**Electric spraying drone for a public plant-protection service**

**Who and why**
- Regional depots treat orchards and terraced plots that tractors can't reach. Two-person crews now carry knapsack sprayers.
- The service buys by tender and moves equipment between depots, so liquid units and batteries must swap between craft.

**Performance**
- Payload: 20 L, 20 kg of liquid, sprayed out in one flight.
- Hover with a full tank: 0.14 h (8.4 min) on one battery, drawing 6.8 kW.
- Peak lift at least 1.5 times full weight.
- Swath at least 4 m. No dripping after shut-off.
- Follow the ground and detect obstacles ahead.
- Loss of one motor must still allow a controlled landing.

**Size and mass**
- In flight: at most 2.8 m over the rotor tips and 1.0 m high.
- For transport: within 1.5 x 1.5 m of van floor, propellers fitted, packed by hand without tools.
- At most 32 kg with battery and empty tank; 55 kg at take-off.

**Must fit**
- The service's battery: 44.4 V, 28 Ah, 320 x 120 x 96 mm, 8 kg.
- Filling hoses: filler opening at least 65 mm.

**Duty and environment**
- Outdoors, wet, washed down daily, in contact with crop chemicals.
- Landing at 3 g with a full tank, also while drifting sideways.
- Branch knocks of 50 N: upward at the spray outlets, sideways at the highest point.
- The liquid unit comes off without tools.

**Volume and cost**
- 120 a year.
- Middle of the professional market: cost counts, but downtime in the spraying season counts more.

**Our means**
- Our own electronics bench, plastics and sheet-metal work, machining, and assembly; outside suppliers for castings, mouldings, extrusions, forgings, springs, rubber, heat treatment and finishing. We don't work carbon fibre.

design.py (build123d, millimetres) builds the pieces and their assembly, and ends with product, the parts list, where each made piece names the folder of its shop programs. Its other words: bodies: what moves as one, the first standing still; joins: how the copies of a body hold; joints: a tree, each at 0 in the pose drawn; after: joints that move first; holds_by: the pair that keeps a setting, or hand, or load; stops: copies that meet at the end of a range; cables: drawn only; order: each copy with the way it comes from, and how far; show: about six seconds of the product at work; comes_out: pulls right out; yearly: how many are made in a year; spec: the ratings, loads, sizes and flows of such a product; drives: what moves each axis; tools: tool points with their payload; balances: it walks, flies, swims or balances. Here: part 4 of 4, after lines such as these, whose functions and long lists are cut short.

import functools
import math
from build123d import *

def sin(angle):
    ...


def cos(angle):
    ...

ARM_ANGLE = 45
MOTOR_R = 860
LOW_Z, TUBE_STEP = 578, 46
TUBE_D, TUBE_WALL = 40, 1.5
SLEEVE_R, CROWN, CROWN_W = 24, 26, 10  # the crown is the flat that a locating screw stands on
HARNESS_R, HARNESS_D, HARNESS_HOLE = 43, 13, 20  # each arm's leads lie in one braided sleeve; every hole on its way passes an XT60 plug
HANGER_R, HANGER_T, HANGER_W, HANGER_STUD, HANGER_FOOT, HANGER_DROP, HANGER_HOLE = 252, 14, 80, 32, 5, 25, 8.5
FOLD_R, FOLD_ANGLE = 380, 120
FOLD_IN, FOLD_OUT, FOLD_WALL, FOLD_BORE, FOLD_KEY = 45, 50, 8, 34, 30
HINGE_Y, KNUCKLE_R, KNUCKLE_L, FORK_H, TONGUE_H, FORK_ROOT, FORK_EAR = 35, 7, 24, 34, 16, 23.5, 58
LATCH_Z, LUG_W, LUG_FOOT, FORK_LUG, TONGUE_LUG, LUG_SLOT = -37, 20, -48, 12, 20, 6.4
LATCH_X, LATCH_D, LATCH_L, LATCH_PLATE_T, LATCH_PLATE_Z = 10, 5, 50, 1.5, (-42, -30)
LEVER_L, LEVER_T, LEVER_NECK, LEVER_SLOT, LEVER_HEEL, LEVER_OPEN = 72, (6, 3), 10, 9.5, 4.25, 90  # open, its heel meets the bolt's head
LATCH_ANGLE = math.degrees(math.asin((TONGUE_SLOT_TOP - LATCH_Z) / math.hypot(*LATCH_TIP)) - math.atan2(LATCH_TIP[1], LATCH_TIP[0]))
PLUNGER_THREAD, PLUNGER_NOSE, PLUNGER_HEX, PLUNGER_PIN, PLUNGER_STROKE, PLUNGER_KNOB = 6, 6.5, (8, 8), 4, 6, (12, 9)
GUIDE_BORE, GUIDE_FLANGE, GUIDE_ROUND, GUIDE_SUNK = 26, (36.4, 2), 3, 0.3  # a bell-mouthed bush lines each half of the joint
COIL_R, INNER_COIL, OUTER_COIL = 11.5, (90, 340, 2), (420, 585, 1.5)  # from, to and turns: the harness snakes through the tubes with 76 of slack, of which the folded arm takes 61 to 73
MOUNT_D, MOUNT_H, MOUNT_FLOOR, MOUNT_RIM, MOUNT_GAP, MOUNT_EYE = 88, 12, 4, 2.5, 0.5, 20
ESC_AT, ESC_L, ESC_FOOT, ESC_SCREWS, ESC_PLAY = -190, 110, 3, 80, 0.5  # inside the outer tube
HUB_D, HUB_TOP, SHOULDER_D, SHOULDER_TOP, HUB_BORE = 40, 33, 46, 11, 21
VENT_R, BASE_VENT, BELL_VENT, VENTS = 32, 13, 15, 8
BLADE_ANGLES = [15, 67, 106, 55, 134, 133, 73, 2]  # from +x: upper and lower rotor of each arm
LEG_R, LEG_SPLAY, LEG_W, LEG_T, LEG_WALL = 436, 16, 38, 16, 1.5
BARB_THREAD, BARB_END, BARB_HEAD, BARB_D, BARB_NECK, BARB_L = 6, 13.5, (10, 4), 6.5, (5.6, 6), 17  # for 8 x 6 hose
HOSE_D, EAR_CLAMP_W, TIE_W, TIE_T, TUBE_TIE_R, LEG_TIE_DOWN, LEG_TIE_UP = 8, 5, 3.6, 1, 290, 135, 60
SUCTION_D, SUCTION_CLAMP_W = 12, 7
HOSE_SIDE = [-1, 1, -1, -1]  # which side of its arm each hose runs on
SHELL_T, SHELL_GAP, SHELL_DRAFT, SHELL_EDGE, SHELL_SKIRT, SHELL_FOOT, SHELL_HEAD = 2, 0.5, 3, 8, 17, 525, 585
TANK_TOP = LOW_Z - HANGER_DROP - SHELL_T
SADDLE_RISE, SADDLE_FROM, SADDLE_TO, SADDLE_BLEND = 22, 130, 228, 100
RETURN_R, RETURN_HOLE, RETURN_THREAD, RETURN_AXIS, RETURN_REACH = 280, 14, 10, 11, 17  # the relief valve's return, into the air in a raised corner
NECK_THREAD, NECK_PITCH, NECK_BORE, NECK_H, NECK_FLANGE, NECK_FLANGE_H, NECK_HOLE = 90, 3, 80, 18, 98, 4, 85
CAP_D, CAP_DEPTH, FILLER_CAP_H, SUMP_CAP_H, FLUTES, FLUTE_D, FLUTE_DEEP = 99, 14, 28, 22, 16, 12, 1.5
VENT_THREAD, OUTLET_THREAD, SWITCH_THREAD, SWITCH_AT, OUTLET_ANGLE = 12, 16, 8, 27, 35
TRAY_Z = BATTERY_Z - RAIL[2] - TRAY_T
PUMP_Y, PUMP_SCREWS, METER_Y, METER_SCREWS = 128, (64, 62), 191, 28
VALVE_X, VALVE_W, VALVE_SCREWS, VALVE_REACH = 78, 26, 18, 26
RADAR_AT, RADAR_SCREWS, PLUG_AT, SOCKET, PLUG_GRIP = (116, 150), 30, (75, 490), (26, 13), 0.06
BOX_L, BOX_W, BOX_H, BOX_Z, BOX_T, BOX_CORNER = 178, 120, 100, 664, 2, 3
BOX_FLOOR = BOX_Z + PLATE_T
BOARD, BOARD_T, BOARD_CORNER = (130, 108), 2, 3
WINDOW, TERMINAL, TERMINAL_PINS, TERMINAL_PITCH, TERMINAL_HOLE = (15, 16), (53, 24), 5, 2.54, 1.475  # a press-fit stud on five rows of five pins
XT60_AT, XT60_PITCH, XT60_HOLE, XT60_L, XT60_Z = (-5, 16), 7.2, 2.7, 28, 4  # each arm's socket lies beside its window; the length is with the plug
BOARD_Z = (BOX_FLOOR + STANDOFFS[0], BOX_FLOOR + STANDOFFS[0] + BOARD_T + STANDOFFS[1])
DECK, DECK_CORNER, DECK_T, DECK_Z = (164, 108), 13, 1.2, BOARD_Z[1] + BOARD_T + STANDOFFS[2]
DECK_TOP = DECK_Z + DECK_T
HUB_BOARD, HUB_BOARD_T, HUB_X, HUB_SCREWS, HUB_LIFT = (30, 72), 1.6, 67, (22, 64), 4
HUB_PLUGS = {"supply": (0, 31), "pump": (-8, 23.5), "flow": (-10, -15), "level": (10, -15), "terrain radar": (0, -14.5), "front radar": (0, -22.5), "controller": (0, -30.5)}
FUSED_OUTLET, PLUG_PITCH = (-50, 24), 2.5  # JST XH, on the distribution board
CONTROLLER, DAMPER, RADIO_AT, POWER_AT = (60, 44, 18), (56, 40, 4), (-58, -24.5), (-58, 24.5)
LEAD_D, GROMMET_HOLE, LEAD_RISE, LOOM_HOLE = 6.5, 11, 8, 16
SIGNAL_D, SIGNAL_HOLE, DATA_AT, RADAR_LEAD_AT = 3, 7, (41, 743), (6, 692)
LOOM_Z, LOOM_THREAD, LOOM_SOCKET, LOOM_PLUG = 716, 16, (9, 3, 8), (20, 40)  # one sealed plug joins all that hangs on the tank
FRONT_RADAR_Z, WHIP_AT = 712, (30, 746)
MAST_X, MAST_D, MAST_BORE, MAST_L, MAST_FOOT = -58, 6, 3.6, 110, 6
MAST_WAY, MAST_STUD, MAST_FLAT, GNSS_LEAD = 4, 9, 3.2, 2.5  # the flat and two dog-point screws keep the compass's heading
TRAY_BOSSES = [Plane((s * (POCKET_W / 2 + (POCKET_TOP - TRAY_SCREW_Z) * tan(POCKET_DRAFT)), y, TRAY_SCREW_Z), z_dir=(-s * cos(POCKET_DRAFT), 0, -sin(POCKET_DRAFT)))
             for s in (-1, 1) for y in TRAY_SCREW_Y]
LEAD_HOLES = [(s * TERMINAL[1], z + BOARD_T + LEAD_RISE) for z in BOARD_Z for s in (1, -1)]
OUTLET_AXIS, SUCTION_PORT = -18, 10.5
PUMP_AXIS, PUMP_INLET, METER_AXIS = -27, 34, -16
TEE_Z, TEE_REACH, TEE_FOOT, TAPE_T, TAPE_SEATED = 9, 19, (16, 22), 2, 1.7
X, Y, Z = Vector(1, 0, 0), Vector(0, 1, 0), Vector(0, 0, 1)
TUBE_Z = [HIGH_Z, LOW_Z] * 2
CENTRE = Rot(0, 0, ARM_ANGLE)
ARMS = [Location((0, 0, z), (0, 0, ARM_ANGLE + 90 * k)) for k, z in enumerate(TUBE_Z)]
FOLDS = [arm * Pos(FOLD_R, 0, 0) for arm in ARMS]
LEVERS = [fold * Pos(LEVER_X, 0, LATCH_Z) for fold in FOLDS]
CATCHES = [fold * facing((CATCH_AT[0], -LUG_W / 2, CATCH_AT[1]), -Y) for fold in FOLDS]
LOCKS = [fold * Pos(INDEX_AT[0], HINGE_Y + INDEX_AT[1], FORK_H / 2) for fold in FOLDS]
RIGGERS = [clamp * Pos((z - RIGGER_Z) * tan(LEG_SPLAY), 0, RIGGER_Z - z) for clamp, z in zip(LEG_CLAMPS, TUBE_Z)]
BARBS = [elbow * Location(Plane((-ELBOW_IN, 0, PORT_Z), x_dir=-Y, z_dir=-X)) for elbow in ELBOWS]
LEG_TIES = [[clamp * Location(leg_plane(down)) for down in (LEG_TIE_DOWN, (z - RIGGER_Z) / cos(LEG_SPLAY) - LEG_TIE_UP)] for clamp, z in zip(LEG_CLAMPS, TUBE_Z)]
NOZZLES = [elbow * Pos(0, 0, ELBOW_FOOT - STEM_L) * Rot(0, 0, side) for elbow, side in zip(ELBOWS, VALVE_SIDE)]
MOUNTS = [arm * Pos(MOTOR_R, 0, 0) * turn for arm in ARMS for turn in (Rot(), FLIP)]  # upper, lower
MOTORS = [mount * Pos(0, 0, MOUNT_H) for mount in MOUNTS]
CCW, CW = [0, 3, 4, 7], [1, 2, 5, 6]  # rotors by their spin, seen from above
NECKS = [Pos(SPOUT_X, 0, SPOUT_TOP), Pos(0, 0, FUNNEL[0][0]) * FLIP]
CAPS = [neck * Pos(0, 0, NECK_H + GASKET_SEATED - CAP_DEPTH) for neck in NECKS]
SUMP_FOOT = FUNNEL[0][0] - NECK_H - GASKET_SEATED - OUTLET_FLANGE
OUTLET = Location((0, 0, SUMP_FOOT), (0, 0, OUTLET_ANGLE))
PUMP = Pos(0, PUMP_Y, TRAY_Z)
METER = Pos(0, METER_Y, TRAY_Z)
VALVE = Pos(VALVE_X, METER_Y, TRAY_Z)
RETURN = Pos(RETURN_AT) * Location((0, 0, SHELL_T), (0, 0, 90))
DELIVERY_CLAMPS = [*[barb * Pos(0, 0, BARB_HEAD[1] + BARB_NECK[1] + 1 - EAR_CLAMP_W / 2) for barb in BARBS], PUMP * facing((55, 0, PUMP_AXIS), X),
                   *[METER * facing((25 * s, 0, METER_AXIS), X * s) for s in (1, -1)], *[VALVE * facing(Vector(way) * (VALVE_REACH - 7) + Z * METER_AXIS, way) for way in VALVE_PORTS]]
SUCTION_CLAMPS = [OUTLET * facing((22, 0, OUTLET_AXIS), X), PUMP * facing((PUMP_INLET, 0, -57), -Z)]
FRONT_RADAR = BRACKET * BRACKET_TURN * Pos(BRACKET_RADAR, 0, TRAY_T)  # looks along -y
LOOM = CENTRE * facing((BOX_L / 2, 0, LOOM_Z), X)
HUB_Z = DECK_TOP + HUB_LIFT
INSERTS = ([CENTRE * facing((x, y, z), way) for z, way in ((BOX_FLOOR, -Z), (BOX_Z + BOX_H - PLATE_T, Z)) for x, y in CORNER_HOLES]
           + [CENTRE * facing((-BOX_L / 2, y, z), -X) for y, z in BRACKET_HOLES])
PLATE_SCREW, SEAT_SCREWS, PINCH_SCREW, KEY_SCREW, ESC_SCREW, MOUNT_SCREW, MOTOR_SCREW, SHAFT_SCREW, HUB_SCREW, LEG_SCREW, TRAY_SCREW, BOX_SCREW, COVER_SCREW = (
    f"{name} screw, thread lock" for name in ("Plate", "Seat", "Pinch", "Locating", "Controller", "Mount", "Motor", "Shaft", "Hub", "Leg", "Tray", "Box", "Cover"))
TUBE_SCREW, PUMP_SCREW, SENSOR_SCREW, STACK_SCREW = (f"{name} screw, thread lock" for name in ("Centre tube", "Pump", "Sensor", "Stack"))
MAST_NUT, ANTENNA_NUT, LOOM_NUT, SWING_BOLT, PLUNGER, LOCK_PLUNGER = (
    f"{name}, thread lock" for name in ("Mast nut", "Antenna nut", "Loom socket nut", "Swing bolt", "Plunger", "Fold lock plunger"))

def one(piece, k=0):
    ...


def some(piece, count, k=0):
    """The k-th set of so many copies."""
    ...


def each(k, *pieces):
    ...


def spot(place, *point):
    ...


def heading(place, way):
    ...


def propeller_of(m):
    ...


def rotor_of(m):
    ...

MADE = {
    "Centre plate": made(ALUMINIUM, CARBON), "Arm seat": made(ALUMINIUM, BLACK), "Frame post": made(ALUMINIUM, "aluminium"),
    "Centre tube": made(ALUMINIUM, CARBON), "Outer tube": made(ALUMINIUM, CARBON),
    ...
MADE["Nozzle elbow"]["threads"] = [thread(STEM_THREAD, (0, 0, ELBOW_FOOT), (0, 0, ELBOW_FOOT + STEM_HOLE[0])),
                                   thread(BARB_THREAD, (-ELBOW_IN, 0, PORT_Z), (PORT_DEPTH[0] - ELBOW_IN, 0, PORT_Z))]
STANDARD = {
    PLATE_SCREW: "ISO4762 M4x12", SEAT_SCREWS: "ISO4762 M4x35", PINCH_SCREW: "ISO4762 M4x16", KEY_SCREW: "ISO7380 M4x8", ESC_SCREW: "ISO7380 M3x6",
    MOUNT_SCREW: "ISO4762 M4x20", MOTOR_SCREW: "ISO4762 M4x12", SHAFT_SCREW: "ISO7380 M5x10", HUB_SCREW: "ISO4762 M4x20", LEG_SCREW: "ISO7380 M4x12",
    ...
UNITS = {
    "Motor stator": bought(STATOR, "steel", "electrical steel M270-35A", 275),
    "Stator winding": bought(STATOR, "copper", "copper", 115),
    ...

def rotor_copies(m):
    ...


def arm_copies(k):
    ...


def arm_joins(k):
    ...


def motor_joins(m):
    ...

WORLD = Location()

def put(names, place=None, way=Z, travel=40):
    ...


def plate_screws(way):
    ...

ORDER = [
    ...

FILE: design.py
    {"group": "tray", "steps": [put("Battery tray-1"), put(["Pump-1", "Pump rotor-1"], WORLD, -Z), put(some(PUMP_SCREW, 4), WORLD), put(["Flow meter-1", "Radar-1", "Relief valve-1"], WORLD, -Z),
                                put(some(SENSOR_SCREW, 6), WORLD), put(some("Battery rail", 2), WORLD, Y, 130), put(some("Rail screw", 4), WORLD), put(some("Rail nut", 4), WORLD, -Z),
                                put(some("Tray buffer", 2), WORLD, Y)]},
    {"group": "tank", "steps": [
        put("Tank-1"), put("Tank neck-1", WORLD), put("Tank neck-2", WORLD, -Z), put([*some("Tank boss", 8), "Return boss-1"], WORLD),
        *[put(some("Tank boss", 2, 4 + i), Location(TRAY_BOSSES[2 * i])) for i in (0, 1)],
        put("@tray", WORLD, -Z, 130), *[put(some(TRAY_SCREW, 2, i), Location(TRAY_BOSSES[2 * i])) for i in (0, 1)],
        put("@sump", WORLD, -Z, 60), put("Sump cap-1", WORLD, -Z, 60), put("Deck shell-1", WORLD, Z, 70), put([*some("Stud washer", 8), "Return elbow-1"], WORLD), put(some("Tank stud", 8), WORLD),
        put(some("Tee tape", 3), WORLD), put(some("Hose tee", 3), WORLD), put("Filler strainer-1", WORLD, Z, 60), put("@filler cap", WORLD)]},
    {"group": "radar", "steps": [put("Radar bracket-1"), put("Radar-2", FRONT_RADAR), put(some(SENSOR_SCREW, 2, 3), FRONT_RADAR, -Z)]},
    {"group": "box wall", "steps": [
        put("Box wall-1"), *[put(one("Box insert", i), at, Z, 10) for i, at in enumerate(INSERTS)], put("Box gasket-1", WORLD, -Z), put("Box gasket-2", WORLD),
        put([*some("Lead grommet", 4), "Signal grommet-1", "Loom socket-1"], CENTRE, X), put(one(LOOM_NUT), CENTRE, -X, 15), put(["Signal grommet-2", "Radio antenna-1"], CENTRE, -X),
        put(one(ANTENNA_NUT), CENTRE, X, 15), put("@radar", CENTRE, -X), put(some(SENSOR_SCREW, 2, 4), CENTRE, -X)]},
    {"group": "box base", "steps": [
        put("Box base-1"), put([*some("Floor standoff", 4), *some("Harness grommet", 4, 1)], WORLD), put([*some(STACK_SCREW, 4), "Breather vent-1"], WORLD, -Z),
        put("@box wall", WORLD), put(some(COVER_SCREW, 4), WORLD, -Z)]},
    {"group": "top plate", "steps": [put("Centre plate-2"), put(some("Harness grommet", 4), WORLD)]},
    {"group": "avionics", "steps": [
        put("Avionics deck-1"), put(some("Loom grommet", 4), WORLD), put(["Damping pad-1", "Radio-1", "Power module-1", *some("Hub spacer", 4)], WORLD), put(["Flight controller-1", "Hub board-1"], WORLD),
        put(some("Hub board screw", 4), WORLD), put(some("Hub board nut", 4), WORLD, -Z)]},
    {"group": "cover", "steps": [put("Box cover-1"), put("Mast socket-1", WORLD), put(one(MAST_NUT), WORLD, -Z, 15), put("Mast grommet-1", WORLD, -Z, 25),
                                 put("Mast-1", WORLD), put("GNSS antenna-1", WORLD), put(some("Mast screw", 2), CENTRE, X)]},
    put("Centre plate-1"), put("@lower tube", WORLD, Z, 110), put("@upper tube", WORLD, Z, 110), put(some("Frame post", 4), WORLD, Z, 110), put(plate_screws(-1), WORLD, -Z),
    put("@top plate", WORLD), put(plate_screws(1), WORLD),
    *[step for k, at in enumerate(ARMS) for step in (
        put(f"@arm {k + 1}", at, X), put(one("Hinge pin", k), at, Z, 50), put(one("Hinge washer", k), at, -Z, 15), put(one("Hinge nut", k), at, -Z, 15),
        put(f"@lever {k + 1}", at, -Z), put(one(SWING_BOLT, k), at, -X, LATCH_L + 5))],
    put(some("Box spacer", 4), WORLD), put("@box base", WORLD), put(some(BOX_SCREW, 4), WORLD, Z, 110),
    put("Distribution board-1", WORLD, Z, 100), put(some("Board standoff", 4), WORLD), put("Distribution board-2", WORLD, Z, 80), put(some("Deck standoff", 4), WORLD),
    put("@avionics", WORLD, Z, 50), put(some(STACK_SCREW, 4, 1), WORLD),
    put("@cover", WORLD), put(some(COVER_SCREW, 4, 1), WORLD),
    # The tank unit changes without tools: eight clips, the loom plug, the battery plug, and the four nozzle hoses in their push-in tees
    put("@tank", WORLD, -Z, 120), *[put(some("Tank clip", 2, k), at, -X, 20) for k, at in enumerate(ARMS)], put("Loom plug-1", LOOM),
    # Each clamp goes on open with its hose and is then crimped; it is drawn closed
    *[put(one(clamp, i), at, Z, 20) for clamp, places in (("Hose clamp", DELIVERY_CLAMPS), ("Suction hose clamp", SUCTION_CLAMPS)) for i, at in enumerate(places)],
    {"put": some("Tube tie", 4) + some("Leg tie", 8), "in_place": "tied"},
    put("Battery-1", WORLD, Y, 160), {"put": ["Battery strap-1"], "in_place": "tied"}, put("Battery plug-1", WORLD, Y),
    *[step for m, at in enumerate(MOTORS) for step in (put(propeller_of(m), at), put(one("Hub washer", m), at), put(some(HUB_SCREW, 4, m), at))],
]

# ---------------------------------------------------------------- cables and hoses
# 44.4 V rail: the 12S 28 Ah battery, 169 A hovering with a full tank at 49 kg and 400 A at peak, through the anti-spark plug (the hard isolator) and two pairs of 8 AWG leads to 240 A press-fit studs.
#   The battery's BMS cuts a short circuit; the rotors have no fuse of their own, which could stop one in flight.
#   Distribution board 1 feeds the four lower rotors and board 2 the four upper: an XT60 plug and a 12 AWG pair to each 80 A speed controller, three phases to its motor.
#   At 100 rpm/V a motor gives 0.095 N m an ampere: 2.7 N m hovering at 49 kg, 3 N m at the 33 A that it bears for good, and 4.6 N m (4000 rpm, 1.9 kW, 214 N a pair) at the controller's limit of 50 A.
#   Through a 5 A fuse each, board 1 also feeds the power module and board 2 the hub board; the hub board feeds the pump (1.4 A, 2.7 A at peak) through a slow 3 A fuse.
# 5 V avionics rail: power module, 3 A, to the flight controller, and from it to the radio and the GNSS receiver.
# 5 V payload rail: the hub board's converter, 0.6 A, to both radars, the flow meter and the level sensor.
# Battery state: the BMS sends cell voltages, current, charge and temperature by CAN, through the plug's signal pins, to the flight controller; the power module reports the pack's
#   voltage on a lead of its own. The controller warns at 30% of charge, returns at 20% and lands at 10%.
# Signals: SBUS and telemetry between radio and flight controller; a PWM lead to each speed controller; CAN, pump PWM, flow pulses and level through the hub board and the loom plug.
# Each arm's harness is sleeved on the bench, sealed in glued shrink tube where it enters the box, and drawn through with its plugs on; the split grommets close round it afterwards.
# The plugs on the leads (XT60, JST, and bullets between controller and motor) aren't drawn
# The motors have no brake and no encoder: their controllers read the back EMF. The pilot's motor cut comes by radio, and the flight controller drops all eight PWM lines.

POLES_WIRE = ("red rubber", "black rubber")
PAIR = ((-PLUG_PITCH / 2, "red rubber"), (PLUG_PITCH / 2, "black rubber"))
HOSE = "clear plastic"


def run(body, place, *stations):
    """Points of a cable on one body, each x, y, z and a direction, in the coordinates of a place."""
    return [[body, spot(place, x, y, z), heading(place, Vector(way).normalized())] for x, y, z, way in stations]


def cable(d, finish, *runs):
    return {"d": d, "finish": finish, "through": [point for points in runs for point in points]}


def arm_cables(k):
    at, arm, z = ARMS[k], f"arm {k + 1}", TUBE_Z[k]
    low, high, deck = BOARD_Z[0] - z, BOARD_Z[1] - z, DECK_Z - z
    esc, out = MOTOR_R + ESC_AT - ESC_L / 2, MOTOR_R + ESC_AT + ESC_L / 2
    cables = []

    def coil(start, end, turns):
        steps, swing = round(4 * turns), 2 * math.pi * COIL_R * turns / (end - start)
        return [(start + (end - start) * i / steps, COIL_R * sin(90 * i), -COIL_R * cos(90 * i), (1, swing * cos(90 * i), swing * sin(90 * i)) if 0 < i < steps else X) for i in range(steps + 1)]

    def harness(y, up, start=(), end=()):
        """So far off the middle of the sleeve: down from the box, round and round the bore of each tube, and straight through the lead guides."""
        guide = FOLD_WALL + GUIDE_FLANGE[1]
        inner, outer = ([(x, y + across, up + high, way) for x, across, high, way in points]
                        for points in ([*coil(*INNER_COIL), (FOLD_R - guide, 0, 0, X)], [(FOLD_R + guide, 0, 0, X), *coil(*OUTER_COIL)]))
        down = [(HARNESS_R + up, y, high, -Z) for high in (BOX_FLOOR + 3 - z, CROWN)]
        return run("frame", at, *start, *down, *inner), run(arm, at, *outer, *end)

    def from_the_socket(board, side, r):
        (x, y), top = XT60_AT, board + BOARD_T
        y += side * XT60_PITCH / 2
        return [(x, y, top + XT60_Z, X), (x + XT60_L, y, top + XT60_Z, (1, -0.3, 0.3)), (r - 5, 2 * side + 4, top + 8, (1, -0.8, -0.4)), (r, 2 * side, board, -Z)]

    cables.append(cable(HARNESS_D, "black fabric", *harness(0, 0)))
    for colour, side in zip(POLES_WIRE, (1, -1)):
        signal = [(CONTROLLER[k % 2] / 2, 4 * side, deck + 17, X), (HARNESS_R, 4.5 * side, deck + 2, -Z), (HARNESS_R, 5 * side, high, -Z)]
        cables += [cable(4, colour, *harness(2 * side, -2, from_the_socket(low, side, HARNESS_R - 2), [(esc, 4 * side, -9, X)])),
                   cable(4, colour, *harness(2 * side, 2, from_the_socket(high, side, HARNESS_R + 2), [(esc, 4 * side, 9, X)])),
                   cable(SIGNAL_D, "white plastic", *harness(5 * side, 0, signal, [(esc, 10 * side, -7 * side, X)]))]
    for mount in MOUNTS[2 * k:2 * k + 2]:
        cables += [cable(3, "black rubber", run(arm, mount, (out - MOTOR_R, 2 * y, 8, X), (-VENT_R - 15, y, 3.5, X), (1.5 - VENT_R, y, MOUNT_H + SHOULDER_TOP - 3.5, Z))) for y in (-3.5, 0, 3.5)]
    return cables


def nozzle_hose(k, *start):
    """From a tee to the tie on the centre tube, in a loose bight past the fold, down the inside of the leg, and hanging under the outrigger."""
    at, arm, side = ARMS[k], f"arm {k + 1}", HOSE_SIDE[k]
    shell, beside, inside = TANK_TOP + SHELL_T + SADDLE_RISE * (k % 2 == 0) - TUBE_Z[k], (TUBE_D + HOSE_D) / 2 * side, -(LEG_T + HOSE_D) / 2
    return cable(HOSE_D, HOSE, run("frame", CENTRE, *start), run("frame", at, (HANGER_R - 25, 48 * side, shell + 14, (1, 0, 0.2)), (TUBE_TIE_R, beside, 0, X), (335, 46 * side, -28, (1, 0, -2))),
                 *[run(arm, tie, (0, inside, 0, Z)) for tie in LEG_TIES[k]], run(arm, RIGGERS[k], (-12, -32, 0, (0.5, 0, -1)), (95, -10, -42, (1, 0.15, 0))),
                 run(arm, BARBS[k], (0, 0, BARB_HEAD[1] + BARB_NECK[1] + 1, -Z)))


def battery_lead(i):
    (y, z), x = LEAD_HOLES[i], PLUG_AT[0] + (-13.5, 13.5, -4.5, 4.5)[i]
    return cable(LEAD_D, POLES_WIRE[i % 2], run("frame", WORLD, (x, 229, PLUG_AT[1] + 12, Z), (x, 230, 570, Z)),
                 run("frame", CENTRE, (190, 48 + y, z - 35, (-0.6, -1, 1)), (BOX_L / 2 + 40, y, z, -X), (BOX_L / 2 + 8, y, z, -X), (TERMINAL[0] + 14, y, z, -X), (TERMINAL[0], y, z - LEAD_RISE, (-1, 0, -1))))


def hub_plug(name, way, across=0):
    x, y = HUB_PLUGS[name]
    return HUB_X + x + across, y, HUB_Z + HUB_BOARD_T, way


def outlet_plug(board, across):
    return FUSED_OUTLET[0] + across, FUSED_OUTLET[1], BOARD_Z[board] + BOARD_T, Z


def loom(plug, d, y, z, *stations, finish="black rubber"):
    """From the hub board down through the deck to the loom socket, and from its plug to a unit on the tank."""
    x, tail, side = HARNESS_R + 2 + z, LOOM_SOCKET[1] + LOOM_PLUG[1], HUB_PLUGS[plug][1]
    return [box_cable(2.5, finish, hub_plug(plug, Z), (x + 6, (side + y) / 2, DECK_TOP + 21, -X), (x, y / 2, DECK_TOP, -Z), (BOX_L / 2 - LOOM_SOCKET[0], y, LOOM_Z + z, X)),
            cable(d, finish, run("frame", CENTRE, (BOX_L / 2 + tail, y, LOOM_Z + z, X)), run("frame", WORLD, *stations))]


def box_cable(d, colour, *stations):
    return cable(d, colour, run("frame", CENTRE, *stations))


def round_the_back(x, rim):
    """Over the shell's rear edge at rim, and down behind the tank's cheek at x, clear of the battery's way."""
    return [(100 + rim * 0.2, 150, 725, (rim / 100, 1, -0.4)), (rim, 226, 610, (rim / 200, 0.4, -1)), (x, 242, 530, -Z), (x, 228, 440, (0, -0.3, -1))]


ON_SHELL, PORT = TANK_TOP + SHELL_T + TAPE_SEATED + TEE_Z, TRAY_Z + PUMP_AXIS
FC_Z, BOARD_TOP = DECK_TOP + 16, BOARD_Z[1] + BOARD_T
CABLES = [
    *[c for k in range(4) for c in arm_cables(k)],
    *[battery_lead(i) for i in range(4)],

    cable(SIGNAL_D, "white plastic", run("frame", WORLD, (PLUG_AT[0], 235.5, PLUG_AT[1] + 12, Z), (PLUG_AT[0], 236, 575, Z)),  # the battery's CAN lead
          run("frame", CENTRE, (165, 75, 715, (-1, -0.8, 0.9)), (BOX_L / 2 + 8, *DATA_AT, -X), (BOX_L / 2 - 8, *DATA_AT, -X), (50, 38, FC_Z, (-1, -0.6, 0)), (CONTROLLER[0] / 2, 15, FC_Z, -X))),
    # liquid: sump, pump, relief valve with its return to the tank, flow meter, tees, nozzles
    cable(SUCTION_D, HOSE, run("frame", OUTLET, (25.5, 0, OUTLET_AXIS, X)), run("frame", WORLD, (52, 75, 298, (-0.1, 1, 0))), run("frame", PUMP, (PUMP_INLET, 0, -60.5, Z))),
    cable(HOSE_D, HOSE, run("frame", PUMP, (57.5, 0, PUMP_AXIS, X)), run("frame", VALVE, (0, 4.5 - VALVE_REACH, METER_AXIS, Y))),
    cable(HOSE_D, HOSE, run("frame", VALVE, (4.5 - VALVE_REACH, 0, METER_AXIS, -X)), run("frame", METER, (27.5, 0, METER_AXIS, -X))),
    cable(HOSE_D, HOSE, run("frame", VALVE, (0, VALVE_REACH - 4.5, METER_AXIS, Y), (40, 48, METER_AXIS, X)), run("frame", WORLD, (198, 236, 450, Z), (198, 252, 555, Z)),
          run("frame", RETURN, (RETURN_REACH, 0, RETURN_AXIS, -X))),
    cable(HOSE_D, HOSE, run("frame", METER, (-27.5, 0, METER_AXIS, -X)), run("frame", WORLD, (-130, 214, 400, (-1, 0.3, 0)), (-182, 234, 445, Z), (-182, 240, 512, Z),
                       (-145, 240, 546, (1, 0, 0.2)), (-45, 230, 572, (1, -0.6, 0.2)),
                       (0, 134.35 + TEE_REACH, ON_SHELL, -Y))),
    box_cable(HOSE_D, HOSE, (81.6, 108.4, ON_SHELL, (-1, 1, 0)), (0, 138, LOW_Z + 26, -X), (-81.6, 108.4, ON_SHELL, (-1, -1, 0))),
    box_cable(HOSE_D, HOSE, (108.4, 81.6, ON_SHELL, (1, -1, 0)), (116, 25, ON_SHELL, (-0.3, -1, 0)), (98, -52 + TEE_REACH, ON_SHELL, -Y)),
    nozzle_hose(0, (98 + TEE_REACH, -52, ON_SHELL, X)),
    nozzle_hose(1, (-108.4, 108.4, ON_SHELL, (-1, 1, 0)), (-100, 165, ON_SHELL, (0.8, 1, 0))),
    nozzle_hose(2, (-108.4, 81.6, ON_SHELL, (-1, -1, 0))),
    nozzle_hose(3, (98, -52 - TEE_REACH, ON_SHELL, -Y), (0, -145, LOW_Z + 27, (-1, -0.4, 0)), (-50, -195, ON_SHELL + 4, (-0.3, -1, 0))),
    # pump, flow meter, terrain radar and level sensor
    *loom("pump", 4.5, 2.5, 2.5, *round_the_back(-194, -70), (-130, 160, PORT, (1, -0.7, 0)), (-62, PUMP_Y + 14, PORT, X)),
    *loom("flow", 3, 3, -2.5, *round_the_back(-201, -78), (-110, 222, 390, X), (-10, METER_Y + 15, 400, (1, -1, 0))),
    *loom("terrain radar", 3, -2, -2.5, *round_the_back(182, 125), (150, 210, 406, (-1, -0.4, 0)), (RADAR_AT[0], RADAR_AT[1] + 24, TRAY_Z - 7, -Y)),
    *loom("level", 3, -3, 2, (150, 90, 722, (1, -1, 0)), (150, 10, 690, (-0.2, -1, -0.6)), (110, -110, 625, (0, -1, -0.4)), (135, -232, 562, (0.3, -1, -0.2)), (157, -254, 535, -Z), (157, -234, 458, (0, 0.3, -1)),
         (110, -160, 400, (-0.6, 1, -0.6)), (45, -85, 345, (-0.6, 0.8, -0.8)), (12, -45, 300, (-0.6, 1, -0.3)), (0, -SWITCH_AT, SUMP_FOOT - 9, Z), finish="light grey plastic"),
    # inside the box
    *[box_cable(2, colour, outlet_plug(0, y), (-66, 24 + y, BOARD_Z[0] + 16, -X), (-84.5, 24 + y, DECK_Z, Z), (-78, 24 + y, DECK_TOP + 9, X)) for y, colour in PAIR],
    *[box_cable(2, colour, outlet_plug(1, y), (-36, 44 + y, BOARD_TOP + 14, (1, 0.5, 0)), (22 + y, 56, DECK_Z - 2, Z), (40 + y, 42 + y, DECK_TOP + 22, (1, -0.5, 0)), hub_plug("supply", -Z, y)) for y, colour in PAIR],
    *[box_cable(1.5, colour, (-38, 16 + y, DECK_TOP + 10, X), (-30, 15 + y, DECK_TOP + 12, X)) for y, colour in PAIR],
    *[box_cable(1.5, colour, (-36, y - 16, DECK_TOP + 12, X), (-30, y - 15, DECK_TOP + 13, X)) for y, colour in PAIR],
    box_cable(1.5, "white plastic", (-38, 20.5, DECK_TOP + 10, X), (-30, 19, DECK_TOP + 12, X)),  # the pack's voltage, from the power module
    box_cable(2.5, "white plastic", (-36, -20.5, DECK_TOP + 12, X), (-30, -19, DECK_TOP + 13, X)),  # SBUS and telemetry, from the radio
    box_cable(3, "white plastic", (30, -15, FC_Z, X), (54, -24, FC_Z + 5, (1, -0.5, 0)), hub_plug("controller", -Z)),
    box_cable(2, "black rubber", (-58, -10.5, DECK_TOP + 12, Y), (-66, 6, 749, (0, 1, 0.4)), (-72, WHIP_AT[0] - 5, WHIP_AT[1] + 3, (-1, 0.8, 0)), (6.3 - BOX_L / 2, *WHIP_AT, -X)),
    # the GNSS lead takes a turn round the flight controller, so that the cover lifts 200 clear before it is unplugged
    box_cable(GNSS_LEAD, "black rubber", (-30, 9, FC_Z + 2, -X), (-40, 25, FC_Z + 6, Y), (-15, 48, FC_Z + 4, X), (38, 20, FC_Z + 10, -Y), (38, -20, FC_Z + 10, -Y), (0, -46, FC_Z + 4, -X),
              (-34, -28, FC_Z + 8, (-0.4, 1, 0)), (-48, -4, FC_Z - 4, (-1, 0.6, -0.3)), (MAST_X, 0, BOX_Z + BOX_H - MAST_STUD - 2, Z), (MAST_X, 0, BOX_Z + BOX_H + MAST_FOOT + MAST_L, Z)),
    cable(SIGNAL_D, "black rubber", run("frame", FRONT_RADAR, (0, 24, 7, Y)),
          run("frame", CENTRE, (-108, 2, 678, (1, 1, 0.3)), (-BOX_L / 2 - 4, *RADAR_LEAD_AT, X), (6 - BOX_L / 2, *RADAR_LEAD_AT, X), (-72, -12, 712, (0.2, -1, 1)), (-28, -49, 722, (1, -0.3, 0)),
              (20, -56, DECK_Z, (1, 0, 1)), (48, -38, DECK_TOP + 22, (1, 1, 0)), hub_plug("front radar", -Z))),
]

PLUNGER_JOINTS = {f"{name} {k + 1}": (places[k], each(k, pin, body))
                  for name, places, pin, body in (("safety catch", CATCHES, "Plunger pin", PLUNGER), ("fold lock", LOCKS, "Fold lock pin", LOCK_PLUNGER)) for k in range(4)}
PARKED = -15  # blades lie this far off their arm while it folds


def parked(m):
    return (ARM_ANGLE + 90 * (m // 2) + PARKED - BLADE_ANGLES[m] + 90) % 180 - 90


def unlatched(k):
    """What frees arm k: both plungers pulled, the lever open, and the bolt swung down."""
    return {f"safety catch {k + 1}": PLUNGER_STROKE, f"fold lock {k + 1}": PLUNGER_STROKE, f"latch lever {k + 1}": LEVER_OPEN, f"latch {k + 1}": math.floor(LATCH_ANGLE)}


def spun(turns):
    return {rotor_of(m): (360 if m in CCW else -360) * turns for m in range(8)}


product = {
    "name": "20 L agricultural spraying drone, coaxial quadcopter with eight rotors",
    "yearly": 120,
    "pieces": {**{name: {"folder": name.lower().replace(" ", "_"), **words} for name, words in MADE.items()},
               **{name: {"bought": size, "finish": "stainless steel"} for name, size in STANDARD.items()}, **UNITS},
    "bodies": {"frame": [], **{f"arm {k + 1}": arm_copies(k) for k in range(4)},
               **{f"latch {k + 1}": each(k, "Latch barrel", SWING_BOLT, "Lever barrel") for k in range(4)}, **{f"latch lever {k + 1}": [one("Latch lever", k)] for k in range(4)},
               **{name: [pin] for name, (_, (pin, _)) in PLUNGER_JOINTS.items()}, "sump cap": ["Sump cap-1"],
               **{rotor_of(m): rotor_copies(m) for m in range(8)}, "pump shaft": ["Pump rotor-1"], "filler cap": ["Filler cap-1", "Vent valve-1", "Cap gasket-1"]},
    "joins": [*[join for k in range(4) for join in arm_joins(k)], *[join for m in range(8) for join in motor_joins(m)],
              *[[fitting, "Tank-1", "weld"] for fitting in (*some("Tank neck", 2), *some("Tank boss", 12), "Return boss-1")],  # spin welds
              *[[*each(i, "Tank clip", "Tank stud"), "clamp"] for i in range(8)],
              *[[insert, "Box wall-1", "press"] for insert in some("Box insert", 10)], *[[gasket, "Box wall-1", "glue"] for gasket in some("Box gasket", 2)],
              *[[one("Tee tape", i), held, "glue"] for i in range(3) for held in ("Deck shell-1", one("Hose tee", i))],
              *[[clamp, port, "crimp"] for clamp, port in zip(some("Suction hose clamp", 2) + some("Hose clamp", 10)[4:], ("Outlet elbow-1", *["Pump-1"] * 2, *["Flow meter-1"] * 2, *["Relief valve-1"] * 3))],
              *[[buffer, "Battery tray-1", "glue"] for buffer in some("Tray buffer", 2)],
              ["Battery strap-1", "Battery tray-1", "tie"],  # it is closed by hook and loop, and opened at each change
              ["Battery plug-1", "Battery-1", "press"],  # its sprung contacts hold it, and it is pulled by hand
              *[[unit, "Avionics deck-1", "glue"] for unit in ("Damping pad-1", "Radio-1", "Power module-1")], ["Flight controller-1", "Damping pad-1", "glue"],  # double-sided tape
              ["Mast socket-1", "Box cover-1", "glue"], ["Mast grommet-1", "Mast socket-1", "press"], ["GNSS antenna-1", "Mast-1", "glue"], ["Cap gasket-1", "Filler cap-1", "snap"], ["Sump gasket-1", "Outlet plate-1", "press"]],
    "joints": [
        *[{"name": f"fold {k + 1}", "type": "hinge", "on": "frame", "moves": f"arm {k + 1}", "at": spot(fold, 0, HINGE_Y, 0), "axis": [0, 0, 1], "range": [0, FOLD_ANGLE],
           "after": unlatched(k) | {rotor_of(m): parked(m) for m in (2 * k, 2 * k + 1)},
           "holds_by": each(k, "Latch lever", "Latch plate")} for k, fold in enumerate(FOLDS)],
        *[{"name": f"latch {k + 1}", "type": "hinge", "on": f"arm {k + 1}", "moves": f"latch {k + 1}", "at": spot(fold, LATCH_X, 0, LATCH_Z), "axis": heading(fold, -Y),
           "range": [0, round(LATCH_ANGLE, 1)], "after": {f"safety catch {k + 1}": PLUNGER_STROKE, f"latch lever {k + 1}": LEVER_OPEN},
           "holds_by": each(k, SWING_BOLT, "Plunger pin")} for k, fold in enumerate(FOLDS)],
        *[{"name": f"latch lever {k + 1}", "type": "hinge", "on": f"latch {k + 1}", "moves": f"latch lever {k + 1}", "at": spot(lever, 0, 0, 0), "axis": heading(lever, Y),
           "range": [0, LEVER_OPEN], "holds_by": each(k, "Latch lever", "Latch plate")} for k, lever in enumerate(LEVERS)],
        *[{"name": name, "type": "slide", "on": "frame", "moves": name, "at": spot(at, 0, 0, 0), "axis": heading(at, Z), "range": [0, PLUNGER_STROKE],
           "holds_by": plunger} for name, (at, plunger) in PLUNGER_JOINTS.items()],
        *[{"name": rotor_of(m), "type": "hinge", "on": f"arm {m // 2 + 1}", "moves": rotor_of(m), "at": spot(motor, 0, 0, HUB_TOP / 2), "axis": [0, 0, 1]} for m, motor in enumerate(MOTORS)],
        {"name": "pump shaft", "type": "hinge", "on": "frame", "moves": "pump shaft", "at": spot(PUMP, 0, 0, PUMP_AXIS), "axis": [1, 0, 0]},
        {"name": "filler cap", "type": "screw", "on": "frame", "moves": "filler cap", "at": spot(CAPS[0], 0, 0, 0), "axis": [0, 0, 1], "pitch": NECK_PITCH,
         "range": [0, 360 * CAP_DEPTH / NECK_PITCH], "comes_out": True, "holds_by": ["Cap gasket-1", "Tank neck-1"]},
        {"name": "sump cap", "type": "screw", "on": "frame", "moves": "sump cap", "at": spot(CAPS[1], 0, 0, 0), "axis": [0, 0, -1], "pitch": NECK_PITCH,
         "range": [0, 360 * CAP_DEPTH / NECK_PITCH], "comes_out": True, "holds_by": ["Sump cap-1", "Outlet plate-1"]}],
    "stops": [{"joint": f"fold {k + 1}", "at": angle, "between": each(k, "Fold tongue", "Fold fork")} for k in range(4) for angle in (0, FOLD_ANGLE)],
    "drives": [*[{"joint": rotor_of(m), "by": each(m, "Motor stator", "Rotor magnets"), "rated": 3, "peak": 4.6, "speed": 4200 * 6, "brake": False} for m in range(8)],
               {"joint": "pump shaft", "by": ["Pump-1", "Pump rotor-1"], "rated": 0.15, "peak": 0.3, "speed": 3000 * 6, "brake": False}],
    "tools": [{"on": "Tank-1", "at": [0, -44, 477], "payload_kg": 20}],
    "balances": True,  # it flies
    "cables": CABLES,
    "order": ORDER,
    "show": [{"move": {name: PLUNGER_STROKE for name in PLUNGER_JOINTS} | {f"latch lever {k + 1}": LEVER_OPEN for k in range(4)} | {rotor_of(m): parked(m) for m in range(8)}, "seconds": 0.3},
             *[{"move": {f"{joint} {k + 1}": value for k in range(4)}, "seconds": seconds}
               for joint, value, seconds in (("latch", math.floor(LATCH_ANGLE), 0.2), ("fold", FOLD_ANGLE, 0.8), ("fold lock", 0, 0.1), ("fold lock", PLUNGER_STROKE, 0.1), ("fold", 0, 0.8),
                                             ("latch", 0, 0.2), ("latch lever", 0, 0.2))],
             {"move": {name: 0 for name in PLUNGER_JOINTS}, "seconds": 0.1},
             {"move": spun(2), "seconds": 1, "steady": True},
             {"move": spun(9) | {"pump shaft": 360 * 6}, "seconds": 2.5, "steady": True}],
    "spec": {"grams": 26000,
             "volts": 44.4, "watts": 6800, "run_hours": 0.14, "use": "outdoor, wet", "rpm": 2900,  # hovering with a full tank at the budget's 46 kg; at 49 kg it takes 7.5 kW
             "loads": [{"on": "Nozzle elbow-1", "newtons": 50, "way": [0, 0, 1]}, {"on": "GNSS antenna-1", "newtons": 50, "way": [1, 0, 0]},  # brushing a branch
                       {"on": "Foot-1", "newtons": 355, "way": [0, 0, 1]},  # landing at 3 g with a full tank
                       {"on": "Motor mount-1", "newtons": 214, "way": [0, 0, 1], "at": spot(MOUNTS[0], 0, 0, MOUNT_H)},  # a pair's peak thrust
                       {"on": "Tank-1", "newtons": 930, "way": [0, 0, -1]}],  # liquid, battery and pump in that landing
             "flows": [{"of": "water", "bar": 0.03, "in": spot(NECKS[0], 0, 0, NECK_H - 5), "out": spot(OUTLET, 26, 0, OUTLET_AXIS), "bore": 7},
                       *[{"of": "water", "bar": 3, "in": spot(barb, 0, 0, BARB_HEAD[1] / 2), "out": spot(nozzle, 0, 0, -75), "bore": 3} for barb, nozzle in zip(BARBS, NOZZLES)]]},
}
